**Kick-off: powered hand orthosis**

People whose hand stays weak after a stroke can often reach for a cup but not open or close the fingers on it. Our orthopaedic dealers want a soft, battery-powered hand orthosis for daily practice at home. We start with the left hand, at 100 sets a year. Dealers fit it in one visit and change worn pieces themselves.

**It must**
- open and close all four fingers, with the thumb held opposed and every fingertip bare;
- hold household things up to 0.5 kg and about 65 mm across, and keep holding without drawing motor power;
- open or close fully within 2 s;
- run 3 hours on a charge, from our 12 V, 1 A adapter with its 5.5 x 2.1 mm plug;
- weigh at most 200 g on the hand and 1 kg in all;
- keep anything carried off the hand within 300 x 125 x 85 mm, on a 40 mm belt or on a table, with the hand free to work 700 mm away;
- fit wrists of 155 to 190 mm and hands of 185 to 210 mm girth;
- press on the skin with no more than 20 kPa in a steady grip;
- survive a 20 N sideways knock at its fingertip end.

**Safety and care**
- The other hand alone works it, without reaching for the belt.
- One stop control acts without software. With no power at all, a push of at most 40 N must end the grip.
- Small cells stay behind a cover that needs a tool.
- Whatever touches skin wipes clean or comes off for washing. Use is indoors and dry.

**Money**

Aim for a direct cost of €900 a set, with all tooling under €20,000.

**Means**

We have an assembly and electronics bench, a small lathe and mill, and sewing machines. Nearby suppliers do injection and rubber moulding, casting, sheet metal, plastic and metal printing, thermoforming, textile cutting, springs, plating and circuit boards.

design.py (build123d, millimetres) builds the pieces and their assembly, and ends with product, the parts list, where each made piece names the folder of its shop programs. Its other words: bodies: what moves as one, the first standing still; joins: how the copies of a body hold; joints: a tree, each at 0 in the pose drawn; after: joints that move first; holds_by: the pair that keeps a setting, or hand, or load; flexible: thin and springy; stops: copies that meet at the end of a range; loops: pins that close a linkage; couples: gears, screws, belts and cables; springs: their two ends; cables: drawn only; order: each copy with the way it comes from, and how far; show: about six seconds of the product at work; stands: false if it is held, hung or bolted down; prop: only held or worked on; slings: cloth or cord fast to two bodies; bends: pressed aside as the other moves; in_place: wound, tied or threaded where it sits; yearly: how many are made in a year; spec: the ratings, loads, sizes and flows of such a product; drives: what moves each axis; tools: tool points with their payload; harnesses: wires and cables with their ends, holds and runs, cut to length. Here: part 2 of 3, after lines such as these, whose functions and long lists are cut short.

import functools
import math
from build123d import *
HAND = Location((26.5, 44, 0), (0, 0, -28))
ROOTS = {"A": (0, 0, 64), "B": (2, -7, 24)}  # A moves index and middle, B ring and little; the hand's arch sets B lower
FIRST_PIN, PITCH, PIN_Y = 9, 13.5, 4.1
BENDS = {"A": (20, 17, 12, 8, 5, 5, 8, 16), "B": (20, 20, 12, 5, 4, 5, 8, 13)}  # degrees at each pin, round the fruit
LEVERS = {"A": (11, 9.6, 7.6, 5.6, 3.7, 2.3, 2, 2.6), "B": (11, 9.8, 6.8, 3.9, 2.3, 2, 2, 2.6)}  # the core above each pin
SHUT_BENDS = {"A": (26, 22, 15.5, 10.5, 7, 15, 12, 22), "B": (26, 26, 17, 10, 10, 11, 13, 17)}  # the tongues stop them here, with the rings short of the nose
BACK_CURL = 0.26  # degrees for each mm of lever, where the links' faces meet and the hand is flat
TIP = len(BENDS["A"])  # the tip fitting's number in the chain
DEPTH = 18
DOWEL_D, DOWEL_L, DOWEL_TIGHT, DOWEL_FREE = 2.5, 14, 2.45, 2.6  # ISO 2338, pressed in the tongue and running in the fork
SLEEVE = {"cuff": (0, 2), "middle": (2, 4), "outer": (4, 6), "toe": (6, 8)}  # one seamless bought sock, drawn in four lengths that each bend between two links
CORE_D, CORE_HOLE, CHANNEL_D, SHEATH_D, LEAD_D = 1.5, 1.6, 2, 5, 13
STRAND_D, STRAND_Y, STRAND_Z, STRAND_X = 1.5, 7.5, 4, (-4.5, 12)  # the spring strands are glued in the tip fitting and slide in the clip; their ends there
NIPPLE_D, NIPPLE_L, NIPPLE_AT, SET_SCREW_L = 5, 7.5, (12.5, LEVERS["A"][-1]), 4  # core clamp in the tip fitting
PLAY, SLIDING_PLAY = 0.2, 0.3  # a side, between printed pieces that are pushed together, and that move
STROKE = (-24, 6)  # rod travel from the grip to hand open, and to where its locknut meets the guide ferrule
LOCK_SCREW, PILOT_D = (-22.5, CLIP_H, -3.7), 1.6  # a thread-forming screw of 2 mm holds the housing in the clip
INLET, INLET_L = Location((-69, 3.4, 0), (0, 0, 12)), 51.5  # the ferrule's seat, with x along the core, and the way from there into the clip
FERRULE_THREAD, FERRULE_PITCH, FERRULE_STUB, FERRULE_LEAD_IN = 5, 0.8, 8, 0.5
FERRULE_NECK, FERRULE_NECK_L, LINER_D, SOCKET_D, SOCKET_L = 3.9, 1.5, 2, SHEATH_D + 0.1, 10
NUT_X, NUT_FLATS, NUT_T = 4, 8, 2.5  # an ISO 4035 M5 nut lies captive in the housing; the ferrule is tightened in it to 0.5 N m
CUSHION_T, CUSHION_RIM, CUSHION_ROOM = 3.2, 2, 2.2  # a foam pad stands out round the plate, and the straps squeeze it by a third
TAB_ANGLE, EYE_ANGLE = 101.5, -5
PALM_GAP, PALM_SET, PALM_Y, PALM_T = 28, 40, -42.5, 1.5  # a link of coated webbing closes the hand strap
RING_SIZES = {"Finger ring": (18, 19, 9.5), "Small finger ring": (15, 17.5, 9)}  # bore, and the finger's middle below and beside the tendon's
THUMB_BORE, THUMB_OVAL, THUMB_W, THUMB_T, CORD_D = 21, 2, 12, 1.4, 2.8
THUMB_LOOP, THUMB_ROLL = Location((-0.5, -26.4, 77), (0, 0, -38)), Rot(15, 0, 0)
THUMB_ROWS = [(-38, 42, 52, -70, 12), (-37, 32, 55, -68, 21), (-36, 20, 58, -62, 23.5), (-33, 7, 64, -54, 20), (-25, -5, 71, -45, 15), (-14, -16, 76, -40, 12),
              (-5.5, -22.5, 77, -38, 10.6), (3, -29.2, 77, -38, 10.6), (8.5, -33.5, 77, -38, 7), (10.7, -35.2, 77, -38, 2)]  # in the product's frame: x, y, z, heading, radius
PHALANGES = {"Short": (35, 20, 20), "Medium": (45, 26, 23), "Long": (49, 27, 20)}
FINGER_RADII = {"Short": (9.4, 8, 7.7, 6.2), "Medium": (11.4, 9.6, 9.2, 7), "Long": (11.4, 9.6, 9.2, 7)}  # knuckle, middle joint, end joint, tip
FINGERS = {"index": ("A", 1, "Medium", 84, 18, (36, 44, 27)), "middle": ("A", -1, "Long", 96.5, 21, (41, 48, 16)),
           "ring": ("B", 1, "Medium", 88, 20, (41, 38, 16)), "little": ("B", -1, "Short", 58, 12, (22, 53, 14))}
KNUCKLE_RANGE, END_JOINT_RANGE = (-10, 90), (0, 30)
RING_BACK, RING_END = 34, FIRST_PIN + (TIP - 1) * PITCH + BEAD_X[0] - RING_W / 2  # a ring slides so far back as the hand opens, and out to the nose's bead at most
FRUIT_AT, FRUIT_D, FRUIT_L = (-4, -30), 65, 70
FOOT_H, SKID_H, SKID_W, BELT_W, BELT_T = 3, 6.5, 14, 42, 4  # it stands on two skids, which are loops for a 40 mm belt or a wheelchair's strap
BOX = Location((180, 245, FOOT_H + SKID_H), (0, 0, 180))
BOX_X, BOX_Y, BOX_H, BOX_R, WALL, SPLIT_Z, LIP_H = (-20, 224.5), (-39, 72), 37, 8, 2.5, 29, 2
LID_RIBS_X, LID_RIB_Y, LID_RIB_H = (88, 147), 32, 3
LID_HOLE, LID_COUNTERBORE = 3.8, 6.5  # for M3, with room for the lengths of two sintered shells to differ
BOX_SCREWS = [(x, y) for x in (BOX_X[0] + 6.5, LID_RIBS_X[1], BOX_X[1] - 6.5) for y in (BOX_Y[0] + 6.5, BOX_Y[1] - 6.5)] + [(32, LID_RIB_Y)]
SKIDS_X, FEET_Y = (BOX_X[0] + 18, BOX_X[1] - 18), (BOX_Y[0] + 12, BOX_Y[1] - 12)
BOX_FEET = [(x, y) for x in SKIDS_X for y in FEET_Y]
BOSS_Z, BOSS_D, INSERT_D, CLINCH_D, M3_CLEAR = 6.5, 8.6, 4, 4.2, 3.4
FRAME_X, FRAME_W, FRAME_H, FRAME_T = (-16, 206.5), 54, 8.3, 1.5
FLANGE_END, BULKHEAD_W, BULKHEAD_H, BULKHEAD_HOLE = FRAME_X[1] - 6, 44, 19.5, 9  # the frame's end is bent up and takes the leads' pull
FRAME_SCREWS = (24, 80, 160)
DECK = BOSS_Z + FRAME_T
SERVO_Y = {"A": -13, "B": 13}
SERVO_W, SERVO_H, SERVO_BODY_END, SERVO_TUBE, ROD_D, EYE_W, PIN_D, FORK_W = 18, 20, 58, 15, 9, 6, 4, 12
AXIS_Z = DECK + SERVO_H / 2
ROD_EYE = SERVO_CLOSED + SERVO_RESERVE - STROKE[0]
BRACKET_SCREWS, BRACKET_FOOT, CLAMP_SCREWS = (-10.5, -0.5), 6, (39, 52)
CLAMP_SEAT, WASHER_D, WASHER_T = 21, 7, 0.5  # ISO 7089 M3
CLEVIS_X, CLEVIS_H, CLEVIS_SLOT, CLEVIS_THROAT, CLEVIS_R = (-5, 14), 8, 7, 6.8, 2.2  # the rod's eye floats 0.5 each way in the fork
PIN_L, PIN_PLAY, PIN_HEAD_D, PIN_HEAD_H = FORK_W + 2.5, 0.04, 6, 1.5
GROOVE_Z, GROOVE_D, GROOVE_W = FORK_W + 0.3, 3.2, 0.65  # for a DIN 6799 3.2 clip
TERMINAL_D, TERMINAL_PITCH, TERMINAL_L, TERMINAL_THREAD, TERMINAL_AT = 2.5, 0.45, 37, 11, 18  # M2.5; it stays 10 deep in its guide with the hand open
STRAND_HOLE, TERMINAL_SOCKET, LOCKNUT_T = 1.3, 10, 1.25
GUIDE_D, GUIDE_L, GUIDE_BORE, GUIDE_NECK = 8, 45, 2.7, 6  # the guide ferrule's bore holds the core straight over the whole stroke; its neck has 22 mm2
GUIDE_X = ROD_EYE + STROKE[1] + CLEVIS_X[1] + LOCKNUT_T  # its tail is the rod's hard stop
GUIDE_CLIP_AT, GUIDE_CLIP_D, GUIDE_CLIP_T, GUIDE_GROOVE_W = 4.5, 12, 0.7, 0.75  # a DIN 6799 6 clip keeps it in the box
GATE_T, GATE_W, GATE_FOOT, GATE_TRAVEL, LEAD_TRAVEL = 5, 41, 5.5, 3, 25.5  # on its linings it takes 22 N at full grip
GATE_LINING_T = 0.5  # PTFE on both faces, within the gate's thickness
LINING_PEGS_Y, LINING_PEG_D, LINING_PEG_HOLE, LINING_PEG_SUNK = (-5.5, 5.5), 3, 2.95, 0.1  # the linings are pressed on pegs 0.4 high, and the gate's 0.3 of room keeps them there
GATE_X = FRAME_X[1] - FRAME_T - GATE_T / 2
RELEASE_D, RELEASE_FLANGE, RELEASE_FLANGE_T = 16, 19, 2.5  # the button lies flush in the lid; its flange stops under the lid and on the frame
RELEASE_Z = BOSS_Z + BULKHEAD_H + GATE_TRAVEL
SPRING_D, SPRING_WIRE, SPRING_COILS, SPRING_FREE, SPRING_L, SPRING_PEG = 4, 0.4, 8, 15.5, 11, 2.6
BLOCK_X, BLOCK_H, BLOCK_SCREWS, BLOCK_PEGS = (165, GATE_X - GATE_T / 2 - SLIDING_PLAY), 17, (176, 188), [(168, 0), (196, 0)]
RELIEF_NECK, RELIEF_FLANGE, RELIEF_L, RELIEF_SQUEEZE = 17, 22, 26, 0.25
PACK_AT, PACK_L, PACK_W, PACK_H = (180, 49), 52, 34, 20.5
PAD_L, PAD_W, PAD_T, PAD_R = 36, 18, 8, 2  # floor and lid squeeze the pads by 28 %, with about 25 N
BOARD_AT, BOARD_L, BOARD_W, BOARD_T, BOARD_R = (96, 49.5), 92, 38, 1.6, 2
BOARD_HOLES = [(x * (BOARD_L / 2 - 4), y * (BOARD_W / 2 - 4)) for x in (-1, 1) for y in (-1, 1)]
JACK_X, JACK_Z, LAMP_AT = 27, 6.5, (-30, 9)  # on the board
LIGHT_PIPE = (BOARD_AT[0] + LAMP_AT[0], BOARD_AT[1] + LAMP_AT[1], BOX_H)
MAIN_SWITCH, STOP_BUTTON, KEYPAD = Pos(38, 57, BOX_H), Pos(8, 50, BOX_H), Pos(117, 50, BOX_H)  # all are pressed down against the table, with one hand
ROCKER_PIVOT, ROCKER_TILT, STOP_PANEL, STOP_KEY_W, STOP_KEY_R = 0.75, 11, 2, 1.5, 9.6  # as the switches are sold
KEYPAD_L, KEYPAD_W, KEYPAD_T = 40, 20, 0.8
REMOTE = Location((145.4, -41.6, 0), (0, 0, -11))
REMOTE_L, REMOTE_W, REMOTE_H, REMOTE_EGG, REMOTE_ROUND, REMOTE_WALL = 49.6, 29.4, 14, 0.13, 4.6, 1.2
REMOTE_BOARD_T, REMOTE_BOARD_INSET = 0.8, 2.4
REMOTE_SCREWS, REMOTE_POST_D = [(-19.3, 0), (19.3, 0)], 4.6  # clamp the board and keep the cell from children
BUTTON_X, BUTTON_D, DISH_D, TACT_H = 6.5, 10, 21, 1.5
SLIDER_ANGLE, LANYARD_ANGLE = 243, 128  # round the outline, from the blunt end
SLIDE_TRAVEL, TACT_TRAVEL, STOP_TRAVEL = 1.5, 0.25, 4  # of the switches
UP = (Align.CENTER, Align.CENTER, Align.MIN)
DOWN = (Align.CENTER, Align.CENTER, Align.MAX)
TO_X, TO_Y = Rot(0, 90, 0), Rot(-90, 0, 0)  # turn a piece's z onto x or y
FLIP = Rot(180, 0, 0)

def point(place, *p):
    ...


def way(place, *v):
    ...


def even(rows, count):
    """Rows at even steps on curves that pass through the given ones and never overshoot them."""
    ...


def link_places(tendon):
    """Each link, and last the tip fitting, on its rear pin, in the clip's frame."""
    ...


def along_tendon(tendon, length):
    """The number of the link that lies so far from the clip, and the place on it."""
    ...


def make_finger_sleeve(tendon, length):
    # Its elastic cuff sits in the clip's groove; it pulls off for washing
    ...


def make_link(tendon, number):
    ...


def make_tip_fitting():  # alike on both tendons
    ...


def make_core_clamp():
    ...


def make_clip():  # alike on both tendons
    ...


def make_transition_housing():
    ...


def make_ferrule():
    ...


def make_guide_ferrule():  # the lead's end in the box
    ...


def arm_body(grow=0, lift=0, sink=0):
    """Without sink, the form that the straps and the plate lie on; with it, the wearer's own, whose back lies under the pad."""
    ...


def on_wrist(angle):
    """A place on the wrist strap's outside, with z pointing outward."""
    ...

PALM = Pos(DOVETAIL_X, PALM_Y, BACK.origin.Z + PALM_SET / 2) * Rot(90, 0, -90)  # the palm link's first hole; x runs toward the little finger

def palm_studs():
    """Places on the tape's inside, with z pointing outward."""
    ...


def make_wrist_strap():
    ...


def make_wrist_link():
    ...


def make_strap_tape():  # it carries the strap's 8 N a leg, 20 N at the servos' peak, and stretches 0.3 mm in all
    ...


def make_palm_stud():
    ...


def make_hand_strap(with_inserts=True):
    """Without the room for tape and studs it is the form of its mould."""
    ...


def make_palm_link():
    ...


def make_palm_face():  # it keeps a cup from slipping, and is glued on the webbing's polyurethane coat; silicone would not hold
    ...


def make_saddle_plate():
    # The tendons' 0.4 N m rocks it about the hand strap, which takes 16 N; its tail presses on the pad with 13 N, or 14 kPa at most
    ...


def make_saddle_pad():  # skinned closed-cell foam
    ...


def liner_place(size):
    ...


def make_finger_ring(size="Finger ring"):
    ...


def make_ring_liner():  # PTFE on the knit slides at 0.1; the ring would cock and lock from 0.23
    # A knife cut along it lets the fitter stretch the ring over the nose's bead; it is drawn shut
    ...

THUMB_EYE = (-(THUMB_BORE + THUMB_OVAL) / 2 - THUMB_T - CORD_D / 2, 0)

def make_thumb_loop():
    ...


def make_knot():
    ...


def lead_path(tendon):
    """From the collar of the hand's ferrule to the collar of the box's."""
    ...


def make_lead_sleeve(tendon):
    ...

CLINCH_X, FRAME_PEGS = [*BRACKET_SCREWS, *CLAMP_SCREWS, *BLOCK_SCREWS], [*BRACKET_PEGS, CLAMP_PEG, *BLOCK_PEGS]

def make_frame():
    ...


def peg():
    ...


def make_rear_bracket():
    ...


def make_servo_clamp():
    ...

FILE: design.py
def make_guide_block():
    rear, front = BLOCK_X
    trough = GUIDE_X + GUIDE_CLIP_AT - PLAY
    with BuildPart() as block:
        with Locations((rear, 0)):
            Box(front - rear, BULKHEAD_W, BLOCK_H, align=(Align.MIN, Align.CENTER, Align.MIN))
        fillet(block.edges().filter_by(Axis.X).group_by(Axis.Z)[-1], 4)
        with Locations(*[Pos(rear, y, SERVO_H / 2) * TO_X for y in SERVO_Y.values()]):
            Cylinder((GUIDE_D + SLIDING_PLAY) / 2, front - rear, align=UP, mode=Mode.SUBTRACT)
        chamfer([edge for wire in block.faces().sort_by(Axis.X)[-1].inner_wires() for edge in wire.edges()], 0.4)
        with BuildSketch(Plane.YZ.offset(trough)):  # the ferrules' clips run from wall to wall
            with Locations((0, BRACKET_FOOT)):
                Rectangle(BULKHEAD_W, BLOCK_H, align=(Align.CENTER, Align.MIN))
            with Locations(*[(y, 0) for y in SERVO_Y.values()]):
                Rectangle(GUIDE_CLIP_D + 1, BLOCK_H)
        extrude(amount=PLAY + GUIDE_CLIP_T + LEAD_TRAVEL, mode=Mode.SUBTRACT)
        with Locations((front, 0, BRACKET_FOOT)):  # the spring's seat
            Box(GATE_T, SPRING_D + PLAY, BRACKET_FOOT - 2, align=(Align.MIN, Align.CENTER, Align.MAX))
        with Locations((GATE_X, 0, BRACKET_FOOT)):
            add(spring_peg())
        with Locations(*[(x, 0) for x in BLOCK_SCREWS]):
            Hole(M3_CLEAR / 2)
        with Locations(*BLOCK_PEGS):
            add(peg())  # the block finds its line on these: its screws are tightened with the rods run out
    return block.part


def spring_peg():
    with BuildPart() as pilot:
        Cylinder(SPRING_PEG / 2, SPRING_PEG, align=UP)
        chamfer(pilot.edges().group_by(Axis.Z)[-1], 0.4)
    return pilot.part


def gate_blade(thickness, foot, top):
    """The gate or its lining, about the middle between the two guide ferrules."""
    with BuildPart() as blade:
        with BuildSketch(Plane.YZ) as face:
            with Locations((0, foot)):
                Rectangle(GATE_W, top - foot, align=(Align.CENTER, Align.MIN))
            fillet(face.vertices().group_by(Axis.Y)[-1], 6)
            with Locations(*[(y, 0) for y in SERVO_Y.values()]):  # keyholes
                SlotCenterPoint((0, GATE_TRAVEL / 2), (0, 0), GUIDE_NECK + PLAY, mode=Mode.SUBTRACT)
                with Locations((0, GATE_TRAVEL)):
                    Circle(GUIDE_D / 2 + SLIDING_PLAY, mode=Mode.SUBTRACT)
        extrude(amount=thickness / 2, both=True)
    return blade.part


def make_release_gate():
    shoulder, seat = RELEASE_Z - AXIS_Z, DECK + BRACKET_FOOT + SPRING_L - AXIS_Z
    with BuildPart() as gate:
        add(gate_blade(GATE_T - 2 * GATE_LINING_T, -GATE_FOOT, shoulder + RELEASE_FLANGE_T))
        chamfer(gate.edges().filter_by(Axis.Y).group_by(Axis.Z)[0], 0.5)
        with Locations((0, 0, shoulder)):
            Cylinder(RELEASE_FLANGE / 2, RELEASE_FLANGE_T, align=UP)
            Cylinder(RELEASE_D / 2, BOX_H - RELEASE_Z, align=UP)
        chamfer(gate.edges().group_by(Axis.Z)[-1], 0.6)
        with Locations(Pos(0, 0, seat) * FLIP):
            Box(GATE_T, SPRING_D + PLAY + 2 * SLIDING_PLAY, BLOCK_H, align=UP, mode=Mode.SUBTRACT)
            add(spring_peg())
        with Locations(*[Pos(0, y) * TO_X for y in LINING_PEGS_Y]):
            Cylinder(LINING_PEG_D / 2, GATE_T - 2 * LINING_PEG_SUNK)
    return gate.part


def make_gate_lining():  # PTFE slides at 0.1 on the ferrules' shoulders and on the frame, with no grease
    with BuildPart() as lining:
        add(gate_blade(GATE_LINING_T, 0.5 - GATE_FOOT, RELEASE_Z - AXIS_Z - 0.5))
        with Locations((0, 0, DECK + BRACKET_FOOT + SPRING_L - AXIS_Z)):  # room for the spring
            Box(GATE_T, SPRING_D + PLAY + 2 * SLIDING_PLAY, BLOCK_H, align=DOWN, mode=Mode.SUBTRACT)
        with Locations(*[Pos(0, y) * TO_X for y in LINING_PEGS_Y]):
            Cylinder(LINING_PEG_HOLE / 2, GATE_T, mode=Mode.SUBTRACT)
    return lining.part


def make_release_spring():
    with BuildPart() as spring:
        Cylinder(SPRING_D / 2, SPRING_L, align=UP)
        Hole(SPRING_D / 2 - SPRING_WIRE)
    return spring.part


def make_clevis():
    with BuildPart() as clevis:
        with BuildSketch():
            with Locations((sum(CLEVIS_X) / 2, 0)):
                Rectangle(CLEVIS_X[1] - CLEVIS_X[0], FORK_W)
            RectangleRounded(2 * CLEVIS_THROAT, CLEVIS_SLOT, CLEVIS_R, mode=Mode.SUBTRACT)
            Rectangle(CLEVIS_THROAT, CLEVIS_SLOT, align=(Align.MAX, Align.CENTER), mode=Mode.SUBTRACT)
        extrude(amount=CLEVIS_H / 2, both=True)
        with Locations(TO_Y):
            Hole(PIN_D / 2)
        with Locations(TO_X):
            Hole(TERMINAL_D / 2)  # M2.5
    return clevis.part


def make_clevis_pin():
    r = (PIN_D - PIN_PLAY) / 2
    with BuildPart() as pin:
        with BuildSketch(Plane.XZ):
            Polygon((0, -PIN_HEAD_H), (PIN_HEAD_D / 2, -PIN_HEAD_H), (PIN_HEAD_D / 2, 0), (r, 0), (r, PIN_L - 0.4), (r - 0.4, PIN_L), (0, PIN_L), align=None)
            with Locations((GROOVE_D / 2, GROOVE_Z)):
                Rectangle(r, GROOVE_W, align=Align.MIN, mode=Mode.SUBTRACT)
        revolve(axis=Axis.Z)
    return pin.part


def make_terminal():
    with BuildPart() as terminal:
        with Locations((0, 0, -TERMINAL_THREAD)):
            Cylinder(TERMINAL_D / 2, TERMINAL_THREAD + TERMINAL_L, align=UP)
        chamfer(terminal.edges().filter_by(GeomType.CIRCLE), 0.3)
        with Locations((0, 0, TERMINAL_L)):
            Cylinder(STRAND_HOLE / 2, TERMINAL_SOCKET, align=DOWN, mode=Mode.SUBTRACT)  # the core's stripped end is soldered in on the bench, and the core fed in from the box
    return terminal.part


def make_strain_relief():  # it eases the bend; the gate takes the pull, and the released lead slides through
    bore, neck, flange = LEAD_D / 2 + PLAY, RELIEF_NECK / 2 + RELIEF_SQUEEZE, RELIEF_FLANGE / 2
    with BuildPart() as relief:
        with BuildSketch(Plane.XZ):
            Polygon((bore, -WALL - 2), (flange, -WALL - 2), (flange, -WALL), (neck, -WALL), (neck, 0), (flange, 0), (flange, 2), (neck + 0.5, 3.5), (bore + 1, RELIEF_L), (bore, RELIEF_L), align=None)
        revolve(axis=Axis.Z)
    return relief.part


# ---------------------------------------------------------------- motor box

def box_plan(inset, z):
    with BuildSketch(Plane.XY.offset(z)) as plan:
        with Locations((sum(BOX_X) / 2, sum(BOX_Y) / 2)):
            RectangleRounded(BOX_X[1] - BOX_X[0] - 2 * inset, BOX_Y[1] - BOX_Y[0] - 2 * inset, BOX_R - inset)
    return plan.sketch.face()


BOARD_SCREWS = [(BOARD_AT[0] + x, BOARD_AT[1] + y) for x, y in BOARD_HOLES]
FLOOR_BOSSES = [(x, 0) for x in FRAME_SCREWS] + BOARD_SCREWS


def make_box_base():
    with BuildPart() as base:
        extrude(box_plan(0, 0), SPLIT_Z)
        fillet(base.edges().group_by(Axis.Z)[0], 3)
        extrude(box_plan((WALL + SLIDING_PLAY) / 2, SPLIT_Z), LIP_H)
        chamfer(base.edges().group_by(Axis.Z)[-1], 0.3)
        extrude(box_plan(WALL, WALL), BOX_H, mode=Mode.SUBTRACT)
        with BuildSketch(Plane.XY.offset(WALL)):
            with Locations(*BOX_SCREWS):
                RectangleRounded(BOSS_D + 0.4, BOSS_D + 0.4, 4)
        extrude(amount=SPLIT_Z - WALL)
        with BuildSketch(Plane.XY.offset(WALL)):
            with Locations(*FLOOR_BOSSES):
                Circle(BOSS_D / 2)
            with Locations(*[(sum(FRAME_X) / 2, side * (FRAME_W / 2 - 5)) for side in (-1, 1)]):
                Rectangle(FRAME_X[1] - FRAME_X[0], 2)  # rails under the frame
        extrude(amount=BOSS_Z - WALL)
        with BuildSketch(Plane.XY.offset(WALL)):  # battery pocket
            with Locations(PACK_AT):
                RectangleRounded(PACK_L + 4.2, PACK_W + 4.2, 2)
                Rectangle(PACK_L + 1, PACK_W + 1, mode=Mode.SUBTRACT)
        extrude(amount=13)
        with Locations(*[(x, y, BOSS_Z) for x, y in FLOOR_BOSSES], *[(x, y, SPLIT_Z) for x, y in BOX_SCREWS]):
            Cylinder(INSERT_D / 2, 5.4, align=DOWN, mode=Mode.SUBTRACT)
        with BuildSketch(Plane.YZ.offset(BOX_X[1])):  # notches for the strain reliefs
            with Locations(*[(y, AXIS_Z + 10) for y in SERVO_Y.values()]):
                SlotCenterToCenter(20, RELIEF_NECK, rotation=90)
        extrude(amount=-WALL, mode=Mode.SUBTRACT)
        with BuildSketch():
            with Locations(*[(x, sum(FEET_Y) / 2) for x in SKIDS_X]):
                SlotCenterToCenter(FEET_Y[1] - FEET_Y[0], SKID_W, rotation=90)
        extrude(amount=-SKID_H)
        with Locations(*[(x, sum(FEET_Y) / 2) for x in SKIDS_X]):
            Box(2 * SKID_W, BELT_W, BELT_T, align=DOWN, mode=Mode.SUBTRACT)
        with Locations(Pos(BOARD_AT[0] + JACK_X, BOX_Y[1], BOSS_Z + BOARD_T + JACK_Z) * TO_Y):
            Cylinder(5.25, WALL, align=DOWN, mode=Mode.SUBTRACT)  # 5.5 x 2.1 charging plug
    return base.part


def make_box_lid():
    with BuildPart() as lid:
        extrude(box_plan(0, SPLIT_Z), BOX_H - SPLIT_Z)
        fillet(lid.edges().group_by(Axis.Z)[-1], 3)
        extrude(box_plan(WALL, SPLIT_Z), BOX_H - SPLIT_Z - WALL, mode=Mode.SUBTRACT)
        with BuildSketch(Plane.XY.offset(SPLIT_Z)):
            with Locations(*BOX_SCREWS):
                RectangleRounded(BOSS_D + 0.4, BOSS_D + 0.4, 4)
        extrude(amount=BOX_H - SPLIT_Z - WALL)
        extrude(box_plan((WALL - SLIDING_PLAY) / 2, SPLIT_Z), LIP_H + SLIDING_PLAY, mode=Mode.SUBTRACT)
        with BuildSketch(Plane.XY.offset(SPLIT_Z)):
            with Locations(*BOX_SCREWS, LIGHT_PIPE[:2]):
                Circle(3.1)
        extrude(amount=BOX_H - SPLIT_Z - WALL)
        with Locations(*[(x, sum(BOX_Y) / 2, BOX_H - WALL) for x in LID_RIBS_X]):
            Box(2, BOX_Y[1] - BOX_Y[0] - 2 * WALL, LID_RIB_H, align=DOWN)
        with Locations(((BOX_X[0] + WALL + LID_RIBS_X[1]) / 2, LID_RIB_Y, BOX_H - WALL)):
            Box(LID_RIBS_X[1] - BOX_X[0] - WALL, 2, LID_RIB_H, align=DOWN)
        with Locations((GATE_X, 0, RELEASE_Z + RELEASE_FLANGE_T)):  # collar of the release button
            Cylinder(RELEASE_D / 2 + WALL, BOX_H - WALL - RELEASE_Z - RELEASE_FLANGE_T, align=UP)
            Hole(RELEASE_D / 2 + SLIDING_PLAY)
        with Locations(STOP_BUTTON):  # 16 mm panel hole with its keyway
            Cylinder(8.1, WALL, align=DOWN, mode=Mode.SUBTRACT)
            Box(STOP_KEY_R + PLAY, STOP_KEY_W + PLAY, WALL, align=(Align.MIN, Align.CENTER, Align.MAX), mode=Mode.SUBTRACT)
        with Locations(MAIN_SWITCH):
            Box(13.7, 8.7, WALL, align=DOWN, mode=Mode.SUBTRACT)  # cut-out of a 15 x 10.5 rocker switch
        with Locations(MAIN_SWITCH * Pos(0, 0, -1.3)):
            Box(18, 12, WALL, align=DOWN, mode=Mode.SUBTRACT)
        with BuildSketch(Plane(KEYPAD)):
            RectangleRounded(KEYPAD_L + 2 * PLAY, KEYPAD_W + 2 * PLAY, 2)
        extrude(amount=-KEYPAD_T, mode=Mode.SUBTRACT)
        with BuildSketch(Plane(KEYPAD)):
            SlotOverall(10, 5, rotation=90)  # passes the keypad's plug
        extrude(amount=-WALL, mode=Mode.SUBTRACT)
        with BuildSketch(Plane.YZ.offset(BOX_X[1])):  # tongues close the notches
            with Locations(*[(y, AXIS_Z + 3) for y in SERVO_Y.values()]):
                Rectangle(RELIEF_NECK - 2 * PLAY, SPLIT_Z - AXIS_Z, align=(Align.CENTER, Align.MIN))
            with Locations(*[(y, AXIS_Z) for y in SERVO_Y.values()]):
                Circle(RELIEF_NECK / 2, mode=Mode.SUBTRACT)
                Rectangle(RELIEF_NECK, 9, mode=Mode.SUBTRACT)
        extrude(amount=-WALL)
        with Locations(*[(x, y, BOX_H) for x, y in BOX_SCREWS]):
            CounterBoreHole(LID_HOLE / 2, LID_COUNTERBORE / 2, WALL)
        with Locations(LIGHT_PIPE):
            Hole(1.6)
    return lid.part


def make_battery_pad():
    with BuildPart() as pad:
        with BuildSketch():
            RectangleRounded(PAD_L, PAD_W, PAD_R)
        extrude(amount=PAD_T)
    return pad.part


def make_main_board():
    with BuildPart() as board:
        with BuildSketch():
            RectangleRounded(BOARD_L, BOARD_W, BOARD_R)
            with Locations(*BOARD_HOLES):
                Circle(1.6, mode=Mode.SUBTRACT)
        extrude(amount=BOARD_T)
    return board.part


# ---------------------------------------------------------------- remote

def egg_point(angle, inset):
    c, s = math.cos(math.radians(angle)), math.sin(math.radians(angle))
    return (REMOTE_L / 2 - inset) * c, (REMOTE_W / 2 * (1 + REMOTE_EGG * c) - inset) * s


def egg(inset, z):
    with BuildSketch(Plane.XY.offset(z)) as outline:
        with BuildLine():
            add(Edge.make_spline([Vector(egg_point(a, inset)) for a in range(0, 360, 15)], periodic=True, parameters=list(range(25))))
        make_face()
    return outline.sketch.face()


def on_remote(angle, z):
    """A place on the remote's outline, with y pointing inward."""
    (x0, y0), (x1, y1) = egg_point(angle - 1, 0), egg_point(angle + 1, 0)
    return Location((*egg_point(angle, 0), z), (0, 0, math.degrees(math.atan2(y1 - y0, x1 - x0))))


def pebble_half(side, wall=0):
    turns = [math.radians(a) for a in range(15, 91, 15)]
    with BuildPart() as half:
        loft([egg(wall + REMOTE_ROUND * (1 - math.sin(a)), REMOTE_H / 2 + side * (REMOTE_H / 2 - wall) * math.cos(a) / math.cos(turns[0])) for a in turns])
    return half.part


SLIDER = on_remote(SLIDER_ANGLE, REMOTE_H / 2)
SLIDE_SWITCH = SLIDER * Pos(SLIDE_TRAVEL / 2, 5.1)
LANYARD_EYE = on_remote(LANYARD_ANGLE, 4) * Pos(0, -1.2, 0)
REMOTE_HEADS = [Pos(*screw, SLIDING_PLAY) * FLIP for screw in REMOTE_SCREWS]


def make_remote_base():
    middle = REMOTE_H / 2
    with BuildPart() as base:
        add(pebble_half(-1))
        with Locations(LANYARD_EYE):
            Torus(3.3, 1.4)
        add(pebble_half(-1, REMOTE_WALL), mode=Mode.SUBTRACT)
        with BuildPart():  # the lip
            extrude(egg(0.7, middle - 1.5), 1.2)
            extrude(egg(REMOTE_WALL + PLAY, middle - 1), 2.2)
            extrude(egg(REMOTE_WALL + 1, middle - 2), 5, mode=Mode.SUBTRACT)
            with Locations(SLIDER * Pos(SLIDE_TRAVEL / 2, 0)):
                Box(10, 8, 3, align=UP, mode=Mode.SUBTRACT)
        with Locations(*[(x, y, 1) for x, y in REMOTE_SCREWS]):
            Cylinder(REMOTE_POST_D / 2, middle - REMOTE_BOARD_T - 1, align=UP)
        with Locations(*REMOTE_HEADS):
            Cylinder(2, 1, align=UP, mode=Mode.SUBTRACT)
            CounterSinkHole(1.15, 2, counter_sink_angle=90)
    return base.part


BUTTON_SEAT = REMOTE_H - 2.2


def make_remote_top():
    middle, sink = REMOTE_H / 2, 0.6
    with BuildPart() as top:
        add(pebble_half(1))
        with BuildPart(mode=Mode.SUBTRACT):
            add(pebble_half(1, REMOTE_WALL))
            split(bisect_by=Plane.XY.offset(BUTTON_SEAT), keep=Keep.BOTTOM)
        with Locations(SLIDER * Pos(SLIDE_TRAVEL / 2, 0)):
            Box(4.3 + SLIDE_TRAVEL, 4, 2.1, align=UP, mode=Mode.SUBTRACT)
        with Locations(*[(x, y, middle) for x, y in REMOTE_SCREWS]):
            Cylinder(REMOTE_POST_D / 2, BUTTON_SEAT - middle, align=UP)
            Cylinder(PILOT_D / 2, 6, align=UP, mode=Mode.SUBTRACT)
        with Locations((BUTTON_X, 0, REMOTE_H)):
            Cone(DISH_D / 2 - 1, DISH_D / 2, sink, align=DOWN, mode=Mode.SUBTRACT)
            Cylinder(BUTTON_D / 2 + SLIDING_PLAY, 3, align=DOWN, mode=Mode.SUBTRACT)
    return top.part


def make_remote_button():
    stem = BUTTON_SEAT - REMOTE_H / 2 - TACT_H
    with BuildPart() as button:
        Cylinder(BUTTON_D / 2, REMOTE_H - BUTTON_SEAT, align=UP)
        fillet(button.edges().group_by(Axis.Z)[-1], 0.5)
        with Locations((0, 0, REMOTE_H - BUTTON_SEAT + 19.6)):
            Sphere(20, mode=Mode.SUBTRACT)
        Cylinder(BUTTON_D / 2, SLIDING_PLAY, align=DOWN)
        with Locations((0, 0, -SLIDING_PLAY)):  # free play, so that the shell never holds the switch down
            Cylinder(BUTTON_D / 2 + 1.3, 0.9, align=DOWN)
        Cylinder(1.5, stem, align=DOWN)
    return button.part


def make_remote_slider():
    with BuildPart() as slider:
        with BuildSketch():
            with Locations((0, 2.5)):
                Rectangle(7.4, 1.4)
            with Locations((0, 1)):
                RectangleRounded(3.4, 3, 0.4)
            with Locations((0, 2.7)):
                Rectangle(1.6, 2, mode=Mode.SUBTRACT)  # takes the switch's lever
        extrude(amount=1.7)
    return slider.part


def make_remote_board():
    with BuildPart() as board:
        extrude(egg(REMOTE_BOARD_INSET, 0), REMOTE_BOARD_T)
        with Locations(*REMOTE_SCREWS):
            Hole(1.1)
    return board.part


# ---------------------------------------------------------------- bought parts

def make_servo_case():
    with BuildPart() as case:
        with BuildSketch(Plane.YZ.offset(6)):
            RectangleRounded(SERVO_W, SERVO_H, 2)  # motor, gearbox and control board
        extrude(amount=SERVO_BODY_END - 6)
        with BuildSketch(Plane.YZ.offset(SERVO_BODY_END)):
            RectangleRounded(SERVO_TUBE, SERVO_TUBE, 1)  # lead screw and potentiometer
        extrude(amount=50)
        with BuildSketch(Plane.XZ):
            with Locations((4, 0)):
                SlotCenterToCenter(8, ROD_D)
            Circle(PIN_D / 2 + 0.02, mode=Mode.SUBTRACT)
        extrude(amount=EYE_W / 2, both=True)
        with Locations(Pos(45, 0) * TO_X):
            Cylinder(ROD_D / 2 + 0.05, 70, align=UP, mode=Mode.SUBTRACT)
    return case.part


def make_servo_rod():
    with BuildPart() as rod:
        with Locations(Pos(-6, 0) * TO_X):
            Cylinder(ROD_D / 2, 66, align=DOWN)
        with BuildSketch(Plane.XZ):
            with Locations((-1, 0)):
                RectangleRounded(10, 8, 2)
            Circle(PIN_D / 2 + 0.02, mode=Mode.SUBTRACT)
        extrude(amount=EYE_W / 2, both=True)
    return rod.part


def make_battery_pack():
    with BuildPart() as pack:
        Box(PACK_L, PACK_W, PACK_H, align=UP)
        fillet(pack.edges().filter_by(Axis.X), 3)
    return pack.part


def make_stop_body():
    with BuildPart() as body:
        Cylinder(10, 5, align=UP)
        fillet(body.edges().group_by(Axis.Z)[-1], 1.2)
        Cylinder(8, 9.5, align=DOWN)
        Box(STOP_KEY_R, STOP_KEY_W, 1.5, align=(Align.MIN, Align.CENTER, Align.MAX))
        Cylinder(7.3, 15, align=DOWN)  # the contacts
        with Locations(*STOP_TABS):
            Box(0.5, 2.8, 5, align=UP)
        Cylinder(6.71, 5, align=UP, mode=Mode.SUBTRACT)
    return body.part


def make_stop_head():
    with BuildPart() as head:
        with Locations((0, 0, 13)):
            Cylinder(15, 14, align=UP)
            fillet(head.edges().group_by(Axis.Z)[-1], 7)
            fillet(head.edges().group_by(Axis.Z)[0], 1.5)
            Cylinder(6.56, 8.8, align=DOWN)
        with BuildSketch(Plane.XY.offset(27)):  # arrows that show the way to turn
            for angle in (0, 120, 240):
                SlotArc(CenterArc((0, 0), 5.7, angle, 60), 1.05)
            with PolarLocations(5.7, 3):
                RegularPolygon(2.1, 3, rotation=30)
        extrude(amount=-0.7, mode=Mode.SUBTRACT)
    return head.part


def make_stop_nut():
    with BuildPart() as nut:
        with BuildSketch(Plane.XY.offset(-STOP_PANEL)):
            Circle(10)
            Circle(8, mode=Mode.SUBTRACT)
            with PolarLocations(10, 12):
                Circle(1, mode=Mode.SUBTRACT)
        extrude(amount=-4)
    return nut.part


STOP_TABS, SWITCH_TABS = [(x, 0, -19.5) for x in (-4, 4)], [(x, 0, -16.5) for x in (0, 5)]


def make_keypad():  # open and shut; held together they teach the wearer's limits of travel and force
    with BuildPart() as keypad:
        with BuildSketch():
            RectangleRounded(KEYPAD_L, KEYPAD_W, 2)
        extrude(amount=-KEYPAD_T)
        with GridLocations(KEYPAD_L / 2, 0, 2, 1):
            Cone(7, 6, 0.5, align=UP)
    return keypad.part


def make_main_switch():
    with BuildPart() as switch:
        Box(15, 10.5, 1.5, align=UP)
        fillet(switch.edges().filter_by(Axis.Z), 1)
        chamfer(switch.faces().sort_by(Axis.Z)[-1].edges(), 0.5)
        Box(13.2, 8.2, 10.5, align=DOWN)
        with BuildSketch(Plane.XZ):
            Polygon((6.55, -0.8), (6.55, -6.8), (7.3, -2.4), align=None)  # snap wedges
            mirror(about=Plane.YZ)
        extrude(amount=1.87, both=True)
        with Locations((0, 0, -4)):
            Box(11.2, 6.8, 6, align=UP, mode=Mode.SUBTRACT)
        with Locations(Pos(0, 0, ROCKER_PIVOT) * TO_Y):
            Cylinder(0.65, 7.7, mode=Mode.SUBTRACT)
        with Locations(*SWITCH_TABS):
            Box(0.8, 2.8, 6, align=UP)
            with Locations(Pos(0, 0, 2.4) * TO_X):
                Cylinder(0.4, 2, mode=Mode.SUBTRACT)
    return switch.part


def make_main_rocker():  # switched off
    with BuildPart() as rocker:
        with BuildSketch(Plane.XZ.shift_origin((0, 0, ROCKER_PIVOT))):
            Circle(5.45)
            Polygon((0, 1.05), (-5.45, 2.11), (-5.45, -2), (5.45, -2), (5.45, 2.11), align=None, rotation=ROCKER_TILT, mode=Mode.INTERSECT)
        extrude(amount=3.25, both=True)
        with Locations(Pos(0, 0, ROCKER_PIVOT) * TO_Y):
            Cylinder(0.6, 7.6)
    return rocker.part


def make_tact_switch():
    with BuildPart() as switch:
        Box(5.2, 5.2, 0.8, align=UP)
        chamfer(switch.edges().filter_by(Axis.Z), 1.2)
        with Locations((0, 0, 0.6 - TACT_TRAVEL)):
            Cylinder(1.03, 1, align=UP, mode=Mode.SUBTRACT)
    return switch.part


def make_tact_plunger():
    with BuildPart() as plunger:
        with Locations((0, 0, 0.6)):
            Cylinder(1, TACT_H - 0.6, align=UP)
    return plunger.part


def make_slide_switch():
    with BuildPart() as switch:
        with Locations((0, -0.3)):
            Box(6.7, 2.6, 1.4, align=UP)
        with Locations((0, -1.1, 0.7)):
            Box(1.3 + SLIDE_TRAVEL, 1.1, 1.05, mode=Mode.SUBTRACT)
    return switch.part


def make_slide_lever():
    with BuildPart() as lever:
        with Locations((-SLIDE_TRAVEL / 2, -1.9, 0.7)):
            Box(1.3, 2.6, 1)
    return lever.part


def make_light_pipe():
    with BuildPart() as pipe:
        Cylinder(2, 0.8, align=UP)
        fillet(pipe.edges().group_by(Axis.Z)[-1], 0.6)
        Cylinder(1.5, 25.4, align=DOWN)
    return pipe.part


def make_pan_screw(length):
    with BuildPart() as screw:
        Cylinder(2.8, 2.4, align=UP)
        fillet(screw.edges().group_by(Axis.Z)[-1], 1.3)
        Cylinder(1.5, length, align=DOWN)
        with Locations(*[Location((0, 0, 2.4), (0, 0, a)) for a in (0, 90)]):
            Box(3, 0.7, 1.5, align=DOWN, mode=Mode.SUBTRACT)
    return screw.part


def make_countersunk_screw(length):
    with BuildPart() as screw:
        Cone(1, 2, 1, align=DOWN)
        Cylinder(1, length, align=DOWN)
        with BuildSketch():
            RegularPolygon(0.65, 6, major_radius=False)
        extrude(amount=-1, mode=Mode.SUBTRACT)
    return screw.part


def make_set_screw():
    with BuildPart() as screw:
        Cylinder(1.5, SET_SCREW_L, align=DOWN)
        chamfer(screw.edges().group_by(Axis.Z)[0], 0.35)
        with BuildSketch():
            RegularPolygon(0.75, 6, major_radius=False)
        extrude(amount=-1.2, mode=Mode.SUBTRACT)
    return screw.part


def make_thin_nut(size, flats, height):
    with BuildPart() as nut:
        with BuildSketch():
            RegularPolygon(flats / 2, 6, major_radius=False)
            Circle(size / 2, mode=Mode.SUBTRACT)
        extrude(amount=height)
    return nut.part


def make_link_pin():
    with BuildPart() as pin:
        Cylinder(DOWEL_D / 2, DOWEL_L, align=UP)
        chamfer(pin.edges().filter_by(GeomType.CIRCLE), 0.2)
    return pin.part


def make_washer():
    with BuildPart() as washer:
        Cylinder(WASHER_D / 2, WASHER_T, align=UP)
        Hole(1.6)
    return washer.part


def make_e_clip(groove, outer, thickness):
    with BuildPart() as clip:
        with BuildSketch():
            Circle(outer / 2)
            Circle(groove / 2, mode=Mode.SUBTRACT)
            Rectangle(outer, 0.85 * groove, align=(Align.MIN, Align.CENTER), mode=Mode.SUBTRACT)
        extrude(amount=thickness)
    return clip.part


def make_insert(size, length):
    with BuildPart() as insert:
        Cylinder(size / 2 + 0.5, length, align=DOWN)
        Hole(size / 2)
    return insert.part


def make_clinch_nut():
    with BuildPart() as nut:
        Cylinder(3.15, 1.5, align=UP)
        Cylinder(CLINCH_D / 2, 0.9, align=DOWN)
        Hole(1.5)
    return nut.part


def make_foot():
    with BuildPart() as foot:
        Cone(4.2, 5, FOOT_H, align=DOWN)
    return foot.part


# ---------------------------------------------------------------- props

def make_thumb():
    with BuildPart() as thumb:
        for x, y, z, heading, radius in even(THUMB_ROWS, 24):
            with BuildSketch(Plane(Location((x, y, z), (0, 0, heading)) * THUMB_ROLL * TO_X)):
                Ellipse(radius * (1 + THUMB_OVAL / THUMB_BORE), radius * (1 - THUMB_OVAL / THUMB_BORE))
        loft()
    return thumb.part


def make_phalanx(size, number):
    near, far = FINGER_RADII[size][number:number + 2]
    length = PHALANGES[size][number] - (far if number == 2 else 0)
    with BuildPart() as phalanx:
        with BuildSketch():
            with BuildLine():
                CenterArc((0, 0), near, 90, 90)
                Spline((0, near), (0.55 * length, 0.4 * near + 0.6 * far - 0.2), (length, far - 0.1), tangents=((1, 0), (1, 0)))
                CenterArc((length, 0), far - 0.1, 0, 90)
                Line((-near, 0), (length + far - 0.1, 0))
            make_face()
        revolve(axis=Axis.X)
        if number == 0:  # the middle joint's socket
            with Locations((length, 0)):
                Cylinder(2.03, 12.1, mode=Mode.SUBTRACT)
            with BuildSketch(Pos(length, 0)):
                Polygon((0, 1.6), (10, 1.6), (10, -10), (1.5, -10), (-1.6, 0), align=None)
            extrude(amount=2.05, both=True, mode=Mode.SUBTRACT)
        if number == 1:  # its head, and the crease on the palm side
            Sphere(near + 0.05, mode=Mode.SUBTRACT)
            with Locations(Rot(0, 0, 52) * TO_X):
                Cylinder(near + 0.3, 20, align=DOWN, mode=Mode.SUBTRACT)
            Cylinder(2, 12)
            Box(near + 2, 3, 4, align=(Align.MIN, Align.CENTER, Align.CENTER))
    return phalanx.part


def make_fruit():
    with BuildPart() as fruit:
        with BuildSketch():
            Ellipse(FRUIT_D / 2, FRUIT_L / 2)
            split(bisect_by=Plane.YZ)
        revolve(axis=Axis.Y)
    return fruit.part


# ---------------------------------------------------------------- places

CLIPS = {tendon: HAND * Pos(root) for tendon, root in ROOTS.items()}
LINKS = {tendon: [CLIPS[tendon] * place for place in link_places(tendon)] for tendon in ROOTS}
HINGES = [(tendon, k) for tendon in ROOTS for k in range(TIP)]


def ring_size(name):
    return "Small finger ring" if FINGERS[name][2] == "Short" else "Finger ring"


def finger_places(name):
    """Knuckle, middle joint, end joint and ring of one finger."""
    tendon, side, size, along, past, (_, middle_bend, end_bend) = FINGERS[name]
    _, drop, beside = RING_SIZES[ring_size(name)]
    ring = CLIPS[tendon] * along_tendon(tendon, along)[1] * Pos(0, DEPTH / 2 - PIN_Y - drop, side * beside)
    middle = ring * Pos(-past, 0)
    return (middle * Rot(0, 0, middle_bend) * Pos(-PHALANGES[size][0], 0), middle, middle * Pos(PHALANGES[size][1], 0) * Rot(0, 0, -end_bend), ring * Rot(0, side * 90, 0))


def moving_parts(tendon):
    """The servo's rod eye."""
    return BOX * Pos(ROD_EYE, SERVO_Y[tendon], AXIS_Z)


FINGER_PLACES = {name: finger_places(name) for name in FINGERS}
RODS = [moving_parts(tendon) for tendon in ROOTS]
SERVOS = [BOX * Pos(0, y, AXIS_Z) for y in SERVO_Y.values()]
PINS = [BOX * Pos(x, y + math.copysign(FORK_W / 2, y), AXIS_Z) * Rot(math.copysign(90, y), 0, 0) * Rot(0, 0, -math.copysign(90, y)) for x in (0, ROD_EYE) for y in SERVO_Y.values()]
FERRULES = [clip * INLET * TO_X for clip in CLIPS.values()]
GUIDES = [servo * Pos(GUIDE_X, 0) * TO_X for servo in SERVOS]
GATE, SPRING = BOX * Pos(GATE_X, 0, AXIS_Z), BOX * Pos(GATE_X, 0, DECK + BRACKET_FOOT)
NIPPLES = [LINKS[tendon][-1] * Pos(NIPPLE_AT) for tendon in ROOTS]
LINERS = {name: FINGER_PLACES[name][3] * liner_place(ring_size(name)) for name in FINGERS}
LOOP = THUMB_LOOP * THUMB_ROLL * TO_X
WRIST_EYE, LOOP_EYE = HAND * on_wrist(EYE_ANGLE) * Pos(0, 0, 2) * TO_X, LOOP * Pos(*THUMB_EYE, -THUMB_W / 2)
KNOTS = [WRIST_EYE * Pos(-2, 0, -4.6), LOOP_EYE * Pos(-2.6, 0, 6.4)]
BOARD = BOX * Pos(*BOARD_AT, BOSS_Z)


def copies(piece, places):
    return [place * piece for place in places]


def rings(size):
    return copies(make_finger_ring(size), [FINGER_PLACES[name][3] for name in FINGERS if ring_size(name) == size])

def phalanges(size, number):
    return copies(make_phalanx(size, number), [FINGER_PLACES[name][number] for name in FINGERS if FINGERS[name][2] == size])


def in_box(spots, z, turn=Rot(0, 0, 0)):
    return [BOX * Pos(x, y, z) * turn for x, y in spots]


def on_frame(xs, z, turn=Rot(0, 0, 0)):
    return in_box([(x, 0) for x in xs], z, turn)


if __name__ == "__main__":
    assembly = Compound(children=[
        HAND * make_wrist_strap(),  # Wrist strap-1
        HAND * make_wrist_link(),  # Wrist link-1
        HAND * make_hand_strap(),  # Hand strap-1
        HAND * make_strap_tape(),  # Strap tape-1
        *copies(make_palm_stud(), [HAND * place for place in palm_studs()]),  # Palm stud
        HAND * make_saddle_plate(),  # Saddle plate-1
        HAND * make_saddle_pad(),  # Saddle pad-1
        HAND * PALM * make_palm_link(),  # Palm link-1
        HAND * PALM * Pos(0, 0, PALM_T) * make_palm_face(),  # Palm face-1
        *rings("Finger ring"),  # Finger ring
        *rings("Small finger ring"),  # Small finger ring
        *copies(make_ring_liner(), LINERS.values()),  # Ring liner
        LOOP * make_thumb_loop(),  # Thumb loop-1
        *copies(make_knot(), KNOTS),  # Cord knot
        *copies(make_clip(), CLIPS.values()),  # Clip
        *copies(make_transition_housing(), CLIPS.values()),  # Transition housing
        CLIPS["A"] * make_finger_sleeve("A", "cuff"),  # Finger sleeve cuff-1
        CLIPS["A"] * make_finger_sleeve("A", "middle"),  # Finger sleeve middle-1
        CLIPS["A"] * make_finger_sleeve("A", "outer"),  # Finger sleeve outer-1
        CLIPS["A"] * make_finger_sleeve("A", "toe"),  # Finger sleeve toe-1
        LINKS["A"][0] * make_link("A", 1),  # First link-1
        LINKS["A"][1] * make_link("A", 2),  # Second link-1
        LINKS["A"][2] * make_link("A", 3),  # Third link-1
        LINKS["A"][3] * make_link("A", 4),  # Fourth link-1
        LINKS["A"][4] * make_link("A", 5),  # Fifth link-1
        LINKS["A"][5] * make_link("A", 6),  # Sixth link-1
        LINKS["A"][6] * make_link("A", 7),  # Seventh link-1
        CLIPS["B"] * make_finger_sleeve("B", "cuff"),  # Finger sleeve cuff B-1
        CLIPS["B"] * make_finger_sleeve("B", "middle"),  # Finger sleeve middle B-1
        CLIPS["B"] * make_finger_sleeve("B", "outer"),  # Finger sleeve outer B-1
        CLIPS["B"] * make_finger_sleeve("B", "toe"),  # Finger sleeve toe B-1
        LINKS["B"][0] * make_link("B", 1),  # First link B-1
        LINKS["B"][1] * make_link("B", 2),  # Second link B-1
        LINKS["B"][2] * make_link("B", 3),  # Third link B-1
        LINKS["B"][3] * make_link("B", 4),  # Fourth link B-1
        LINKS["B"][4] * make_link("B", 5),  # Fifth link B-1
        LINKS["B"][5] * make_link("B", 6),  # Sixth link B-1
        LINKS["B"][6] * make_link("B", 7),  # Seventh link B-1
        *copies(make_tip_fitting(), [LINKS[tendon][-1] for tendon in ROOTS]),  # Tip fitting
        *copies(make_link_pin(), [LINKS[tendon][k] * Pos(0, 0, -DOWEL_L / 2) for tendon, k in HINGES]),  # Link pin
        *copies(make_countersunk_screw(8), [clip * Pos(LOCK_SCREW) * TO_Y for clip in CLIPS.values()]),  # Housing screw
        *copies(make_core_clamp(), NIPPLES),  # Core clamp
        *copies(make_set_screw(), [place * turn * Pos(0, 0, SET_SCREW_L + CORE_D / 2) for place in NIPPLES for turn in (Rot(0, 0, 0), FLIP)]),  # Set screw
        *copies(make_ferrule(), FERRULES),  # Ferrule
        *copies(make_guide_ferrule(), GUIDES),  # Guide ferrule
        *copies(make_thin_nut(FERRULE_THREAD, NUT_FLATS, NUT_T), [place * Pos(0, 0, NUT_X) for place in FERRULES]),  # Ferrule nut
        *copies(make_e_clip(GUIDE_NECK, GUIDE_CLIP_D, GUIDE_CLIP_T), [guide * Pos(0, 0, GUIDE_CLIP_AT) for guide in GUIDES]),  # Guide clip
        BOX * Pos(0, 0, DECK) * make_guide_block(),  # Guide block-1
        GATE * make_release_gate(),  # Release gate-1
        *copies(make_gate_lining(), [GATE * Pos(side * (GATE_T - GATE_LINING_T) / 2, 0) for side in (-1, 1)]),  # Gate lining
        SPRING * make_release_spring(),  # Release spring-1
        make_lead_sleeve("A"),  # Lead sleeve A-1
        make_lead_sleeve("B"),  # Lead sleeve B-1
        *copies(make_strain_relief(), [servo * Pos(BOX_X[1], 0) * TO_X for servo in SERVOS]),  # Strain relief
        BOX * Pos(0, 0, BOSS_Z) * make_frame(),  # Frame-1
        *copies(make_clinch_nut(), on_frame(CLINCH_X, BOSS_Z, FLIP)),  # Clinch nut
        BOX * Pos(0, 0, DECK) * make_rear_bracket(),  # Rear bracket-1
        BOX * Pos(0, 0, DECK) * make_servo_clamp(),  # Servo clamp-1
        *copies(make_servo_case(), SERVOS),  # Servo case
        *copies(make_servo_rod(), RODS),  # Servo rod
        *copies(make_clevis(), RODS),  # Clevis
        *copies(make_thin_nut(TERMINAL_D, 5, LOCKNUT_T), [rod * Pos(CLEVIS_X[1], 0) * TO_X for rod in RODS]),  # Locknut
        *copies(make_terminal(), [rod * Pos(TERMINAL_AT, 0) * TO_X for rod in RODS]),  # Terminal
        *copies(make_clevis_pin(), PINS),  # Clevis pin
        *copies(make_e_clip(GROOVE_D, 7, 0.6), [pin * Pos(0, 0, GROOVE_Z + 0.02) for pin in PINS]),  # Pin clip
        *copies(make_pan_screw(10), on_frame(BRACKET_SCREWS + BLOCK_SCREWS, DECK + BRACKET_FOOT)),  # Bracket screw
        *copies(make_washer(), on_frame(CLAMP_SCREWS, DECK + CLAMP_SEAT)),  # Washer
        *copies(make_pan_screw(25), on_frame(CLAMP_SCREWS, DECK + CLAMP_SEAT + WASHER_T)),  # Long screw
        *copies(make_pan_screw(6), on_frame(FRAME_SCREWS, DECK)),  # Frame screw
        BOX * make_box_base(),  # Box base-1
        BOX * make_box_lid(),  # Box lid-1
        *copies(make_insert(3, 4), in_box(FLOOR_BOSSES, BOSS_Z) + in_box(BOX_SCREWS, SPLIT_Z)),  # Insert
        *copies(make_pan_screw(10), in_box(BOX_SCREWS, BOX_H - WALL)),  # Lid screw
        *copies(make_foot(), in_box(BOX_FEET, -SKID_H)),  # Foot
        BOARD * make_main_board(),  # Main board-1
        *copies(make_pan_screw(6), in_box(BOARD_SCREWS, BOSS_Z + BOARD_T)),  # Board screw
        BOX * Pos(*PACK_AT, (BOX_H - PACK_H) / 2) * make_battery_pack(),  # Battery pack-1
        *copies(make_battery_pad(), [BOX * Pos(*PACK_AT, z) for z in (WALL, (BOX_H + PACK_H) / 2)]),  # Battery pad
        BOX * Pos(LIGHT_PIPE) * make_light_pipe(),  # Light pipe-1
        BOX * MAIN_SWITCH * make_main_switch(),  # Main switch-1
        BOX * MAIN_SWITCH * make_main_rocker(),  # Main switch rocker-1
        BOX * STOP_BUTTON * make_stop_body(),  # Stop button body-1
        BOX * STOP_BUTTON * make_stop_head(),  # Stop button head-1
        BOX * STOP_BUTTON * Pos(0, 0, STOP_PANEL - WALL) * make_stop_nut(),  # Stop button nut-1
        BOX * KEYPAD * make_keypad(),  # Keypad-1
        REMOTE * make_remote_base(),  # Remote base-1
        REMOTE * make_remote_top(),  # Remote top-1
        *copies(make_countersunk_screw(12), [REMOTE * head for head in REMOTE_HEADS]),  # Remote screw
        REMOTE * Pos(0, 0, REMOTE_H / 2 - REMOTE_BOARD_T) * make_remote_board(),  # Remote board-1
        REMOTE * Pos(BUTTON_X, 0, BUTTON_SEAT) * make_remote_button(),  # Remote button-1
        REMOTE * SLIDER * make_remote_slider(),  # Remote slider-1
        REMOTE * Pos(BUTTON_X, 0, REMOTE_H / 2) * make_tact_switch(),  # Tact switch-1
        REMOTE * Pos(BUTTON_X, 0, REMOTE_H / 2) * make_tact_plunger(),  # Tact switch plunger-1
        REMOTE * SLIDE_SWITCH * make_slide_switch(),  # Slide switch-1
        REMOTE * SLIDE_SWITCH * make_slide_lever(),  # Slide switch lever-1
        HAND * arm_body(sink=CUSHION_ROOM),  # Forearm and palm-1
        make_thumb(),  # Thumb-1
        *phalanges("Medium", 0),  # Medium first phalanx
        *phalanges("Medium", 1),  # Medium second phalanx
        *phalanges("Medium", 2),  # Medium third phalanx
        *phalanges("Long", 0),  # Long first phalanx
        *phalanges("Long", 1),  # Long second phalanx
        *phalanges("Long", 2),  # Long third phalanx
        *phalanges("Short", 0),  # Short first phalanx
        *phalanges("Short", 1),  # Short second phalanx
        *phalanges("Short", 2),  # Short third phalanx
        Pos(*FRUIT_AT, FRUIT_D / 2) * make_fruit(),  # Fruit-1
    ])


# ---------------------------------------------------------------- product

# The chain takes 12 mm of core from flat to the fruit, and 16 to its stops. The rest of the rod's 30 mm is the lead's play (7), the give of
# lead, straps and rings at full force (5), and 2 in hand. On its stops it bends the knuckles 43 to 62 degrees and the middle joints 67 to 85.
CURL = {(tendon, k): (BENDS[tendon][k] + BACK_CURL * LEVERS[tendon][k]) / -STROKE[0] for tendon, k in HINGES}  # degrees at each pin for 1 mm of rod
CHAIN = ("Clip", *[f"{place} link" for place in ("First", "Second", "Third", "Fourth", "Fifth", "Sixth", "Seventh")], "Tip fitting")
NUMBER, SUFFIX = {"A": 1, "B": 2}, {"A": "", "B": " B"}


def named(piece, *numbers):
    return [f"{piece}-{n}" for n in (range(1, numbers[0] + 1) if len(numbers) == 1 else range(numbers[0], numbers[1] + 1))]


def segment(tendon, k):
    return f"{CHAIN[k]}{SUFFIX[tendon]}-1" if 0 < k < TIP else f"{CHAIN[k]}-{NUMBER[tendon]}"


def link_pin(tendon, k):
    return f"Link pin-{HINGES.index((tendon, k)) + 1}"


def link(tendon, k):
    return f"tendon {tendon} link {k}" if k else "frame"


def sleeve(tendon):
    return {f"Finger sleeve {length}{SUFFIX[tendon]}-1": ends for length, ends in SLEEVE.items()}


def core_clamp(tendon):
    n = NUMBER[tendon]
    return [f"Core clamp-{n}", *named("Set screw", 2 * n - 1, 2 * n)]


def phalanx(name, number):
    return f"{FINGERS[name][2]} {('first', 'second', 'third')[number]} phalanx-{2 if name == 'ring' else 1}"


RINGS = dict(zip(FINGERS, zip([*named("Finger ring", 3), "Small finger ring-1"], named("Ring liner", len(FINGERS)))))
BETWEEN_RINGS = {tendon: sum(finger[3] for finger in FINGERS.values() if finger[0] == tendon) / 2 for tendon in ROOTS}
GATE_UNIT = ["Release gate-1", *named("Gate lining", 2)]  # the first lining bears the ferrules, the second slides on the frame


def mark(body, place, *p, heading=(1, 0, 0)):
    return [body, point(place, *p), way(place, *heading).normalized()]


def through(points):
    """A cord's way, heading at each point from the one before to the one after."""
    points = [Vector(p) for p in points]
    return [["frame", p, (points[min(k + 1, len(points) - 1)] - points[max(k - 1, 0)]).normalized()] for k, p in enumerate(points)]


def tendon_cables(tendon):
    path, clip, places, levers = lead_path(tendon), CLIPS[tendon], LINKS[tendon], LEVERS[tendon]
    sheath = [mark(f"guide {tendon}", GUIDES[NUMBER[tendon] - 1], 0, 0, GUIDE_L - 2, heading=(0, 0, 1)),
              *[["frame", path @ (k / 50), -(path % (k / 50))] for k in range(47, 0, -1)], mark("frame", clip * INLET, -2, 0, 0)]
    chain = [mark(link(tendon, k), places[k - 1], PITCH / 2, (levers[k - 1] + levers[k]) / 2 + PLAY, 0, heading=(PITCH, levers[k] - levers[k - 1], 0)) for k in range(1, TIP)]
    core = [mark(f"rod {tendon}", moving_parts(tendon), TERMINAL_AT + TERMINAL_L - 9, 0, 0), *sheath, mark("frame", clip * INLET, INLET_L, 0, 0),
            mark("frame", clip, 0, PIN_Y + levers[0] + PLAY, 0), *chain, *[mark(link(tendon, TIP), NIPPLES[NUMBER[tendon] - 1], x, 0, 0) for x in (-NIPPLE_D, NIPPLE_D)]]
    strands = [[mark("frame", clip, STRAND_X[0], PIN_Y + STRAND_Y, z), *[mark(link(tendon, k), places[k - 1], PITCH / 2, STRAND_Y, z) for k in range(1, TIP)],
                mark(link(tendon, TIP), places[-1], STRAND_X[1], STRAND_Y, z)] for z in (-STRAND_Z, STRAND_Z)]
    return [{"d": CORE_D, "finish": "steel", "through": core},  # push-pull core, PTFE-coated 1 x 19 strand
            {"d": SHEATH_D, "finish": "black plastic", "through": sheath},  # lined Bowden sheath
            *[{"d": STRAND_D, "finish": "steel", "through": strand} for strand in strands]]  # springs of stainless 1 x 19 strand; with the core, 4.6 N mm a degree at each pin


THUMB_CORD = [(-78.3, 71, 80), (-78.6, 61, 81), (-74, 51, 82), KNOTS[0].position, point(WRIST_EYE, 0, 0, 0.5), (-53.5, 43.5, 81), (-38, 17.5, 86), (-19, -14, 90),
              point(LOOP_EYE, 0, 0, 1.5), KNOTS[1].position, (8, -28, 95), (19, -30.7, 96)]
LANYARD = [point(REMOTE * LANYARD_EYE, 0, -0.8, -2.6), (130, -22.5, 1.2), (122, -21.5, 1.2), (111, -25, 1.2), (98.5, -43, 1.2), (94.8, -58, 1.2), (100, -78, 1.2), (107.5, -94, 1.2), (106, -98.5, 1.2),
           (102, -95, 1.2), (95.5, -79, 1.2), (91.5, -58, 1.2), (95.5, -42, 1.2), (109, -22.5, 1.2), (122, -18.6, 1.6), (130, -21, 5), point(REMOTE * LANYARD_EYE, 0, -1.6, 2.4), point(REMOTE * LANYARD_EYE, 0, -0.4, -2)]


def made(name, material, finish, **more):
    return {name: {"folder": name.lower().replace(" ", "_"), "material": material, "finish": finish, **more}}


def thread(male, d, pitch, start, end):
    return {"male": male, "d": d, "pitch": pitch, "from": start, "to": end}


def put(what, place=Location(), direction=(0, 0, 1), travel=40):
    return {"put": [what] if isinstance(what, str) else what, "from": way(place, *direction), "travel": travel}


def tendon_steps(tendon):
    n, clip = NUMBER[tendon], CLIPS[tendon]
    barrel, near, far = core_clamp(tendon)
    return [{"put": [f"Clip-{n}"]},
            *[step for k, place in enumerate(LINKS[tendon]) for step in (put(segment(tendon, k + 1), place, (1, 0, 0), 12), put(link_pin(tendon, k), travel=12))],
            put(barrel, LINKS[tendon][-1], (0, -1, 0), 12),
            {"group": f"lead end {tendon}", "steps": [{"put": [f"Transition housing-{n}"]}, put(f"Ferrule nut-{n}", direction=(0, 0, -1), travel=12),
                                                      put(f"Ferrule-{n}", clip * INLET, (-1, 0, 0), 12)]},  # the loose housing is spun onto the lead
            put(f"@lead end {tendon}", clip, (-1, 0, 0), 12), put(f"Housing screw-{n}", clip, (0, 1, 0), 12),
            put(near, travel=8), put(far, direction=(0, 0, -1), travel=8), {"put": list(sleeve(tendon)), "in_place": "threaded"}]


def rod_steps(n):
    inward = (0, math.copysign(1, list(SERVO_Y.values())[n - 1]), 0)
    return [put(f"Guide ferrule-{n}", BOX, (1, 0, 0), GUIDE_L) | {"aside": {copy: [0, 0, -GATE_TRAVEL] for copy in GATE_UNIT}}, put(f"Guide clip-{n}", travel=15),
            {"group": f"terminal {n}", "steps": [{"put": [f"Terminal-{n}"]}, *[put(f"{piece}-{n}", BOX, (-1, 0, 0), 12) for piece in ("Locknut", "Clevis")]]}, put(f"@terminal {n}", BOX, (-1, 0, 0)),
            put([f"Servo case-{n}", f"Servo rod-{n}"]),
            *[step for pin in (n, n + 2) for step in (put(f"Clevis pin-{pin}", BOX, inward, 25), put(f"Pin clip-{pin}", travel=15))]]


SKIN, PALE, WHITE, BLACK = "#d6a48f rubber", "#d8d2c0 rubber", "#eeeeea plastic", "#121214 plastic"
WEARER = {"bought": "wearer's left hand", "prop": True, "finish": SKIN, "material": "silicone"}
SERVO = "miniature linear servo actuator 6 V, 63:1 gearbox and lead screw, potentiometer, 50 mm stroke, 100 N, 20 mm/s, 0.65 A"
STOP = "emergency stop button 16 mm, 30 mm head, twist release, 1 NC, short one-piece body 19.5 deep"
ROCKER = {"bought": "rectangular rocker switch 15 x 10.5, cut-out 13.5 x 8.5, 1-pole, 3 A", "material": "pa66", "finish": "black plastic"}
TACT = {"bought": "low-profile tactile switch 5.2 x 5.2 x 1.5, surface mount, 3.4 N", "material": "pa66", "finish": "black plastic", "grams": 0.005}
SLIDE = TACT | {"bought": "side-lever slide switch SPDT 6.7 x 2.6, surface mount, 1.5 mm travel, with detent"}
SLEEVING = {"bought": "polyurethane-coated stretch knit backed with foam, 3 thick, sewn into a sleeve 13 x 6.7 with the coat outside", "material": "fabric", "finish": "#1c1c1e fabric", "grams": 17}
SOCK = {"bought": "seamless knitted stretch tube 17 x 130, polyamide and elastane, with closed toe and elastic cuff", "material": "fabric", "finish": "#121214 fabric"}
FERRULE_M5 = thread(True, FERRULE_THREAD, FERRULE_PITCH, [0, 0, FERRULE_NECK_L], [0, 0, FERRULE_STUB])


def small_screw(length):
    return {"bought": f"countersunk thread-forming screw for plastics 2 x {length}, A2", "material": "stainless steel", "finish": "stainless steel", "grams": length / 40,
            "threads": [thread(True, 2, -0.9, [0, 0, -1], [0, 0, -length])]}


def finger_joints(name):
    """The ring stays on the finger and slides along the tendon, which so moves knuckle and middle joint."""
    tendon, _, _, along, _, (knuckle_bend, _, end_bend) = FINGERS[name]
    knuckle, middle, end, _ = FINGER_PLACES[name]
    return [{"name": f"{name} finger ring", "type": "slide", "on": link(tendon, along_tendon(tendon, along)[0]), "moves": f"{name} 2", "at": LINERS[name].position, "axis": way(middle, 1, 0, 0), "range": [-RING_BACK, RING_END - along]},
            {"name": f"{name} knuckle", "type": "hinge", "on": "frame", "moves": f"{name} 1", "at": knuckle.position, "axis": [0, 0, -1], "range": [limit - knuckle_bend for limit in KNUCKLE_RANGE]},
            {"name": f"{name} end joint", "type": "hinge", "on": f"{name} 2", "moves": f"{name} 3", "at": end.position, "axis": [0, 0, -1], "range": [limit - end_bend for limit in END_JOINT_RANGE], "holds_by": "load"}]


def hinge_range(tendon, k):
    return [-BACK_CURL * LEVERS[tendon][k] - BENDS[tendon][k], SHUT_BENDS[tendon][k] - BENDS[tendon][k]]


def control(name, body, place, direction, travel, unit):
    """A switch that a finger works; its own dome, detent or latch keeps it."""
    return {"name": name, "type": "slide", "on": "frame", "moves": body, "at": place.position, "axis": way(place, *direction), "range": [0, travel], "holds_by": unit}
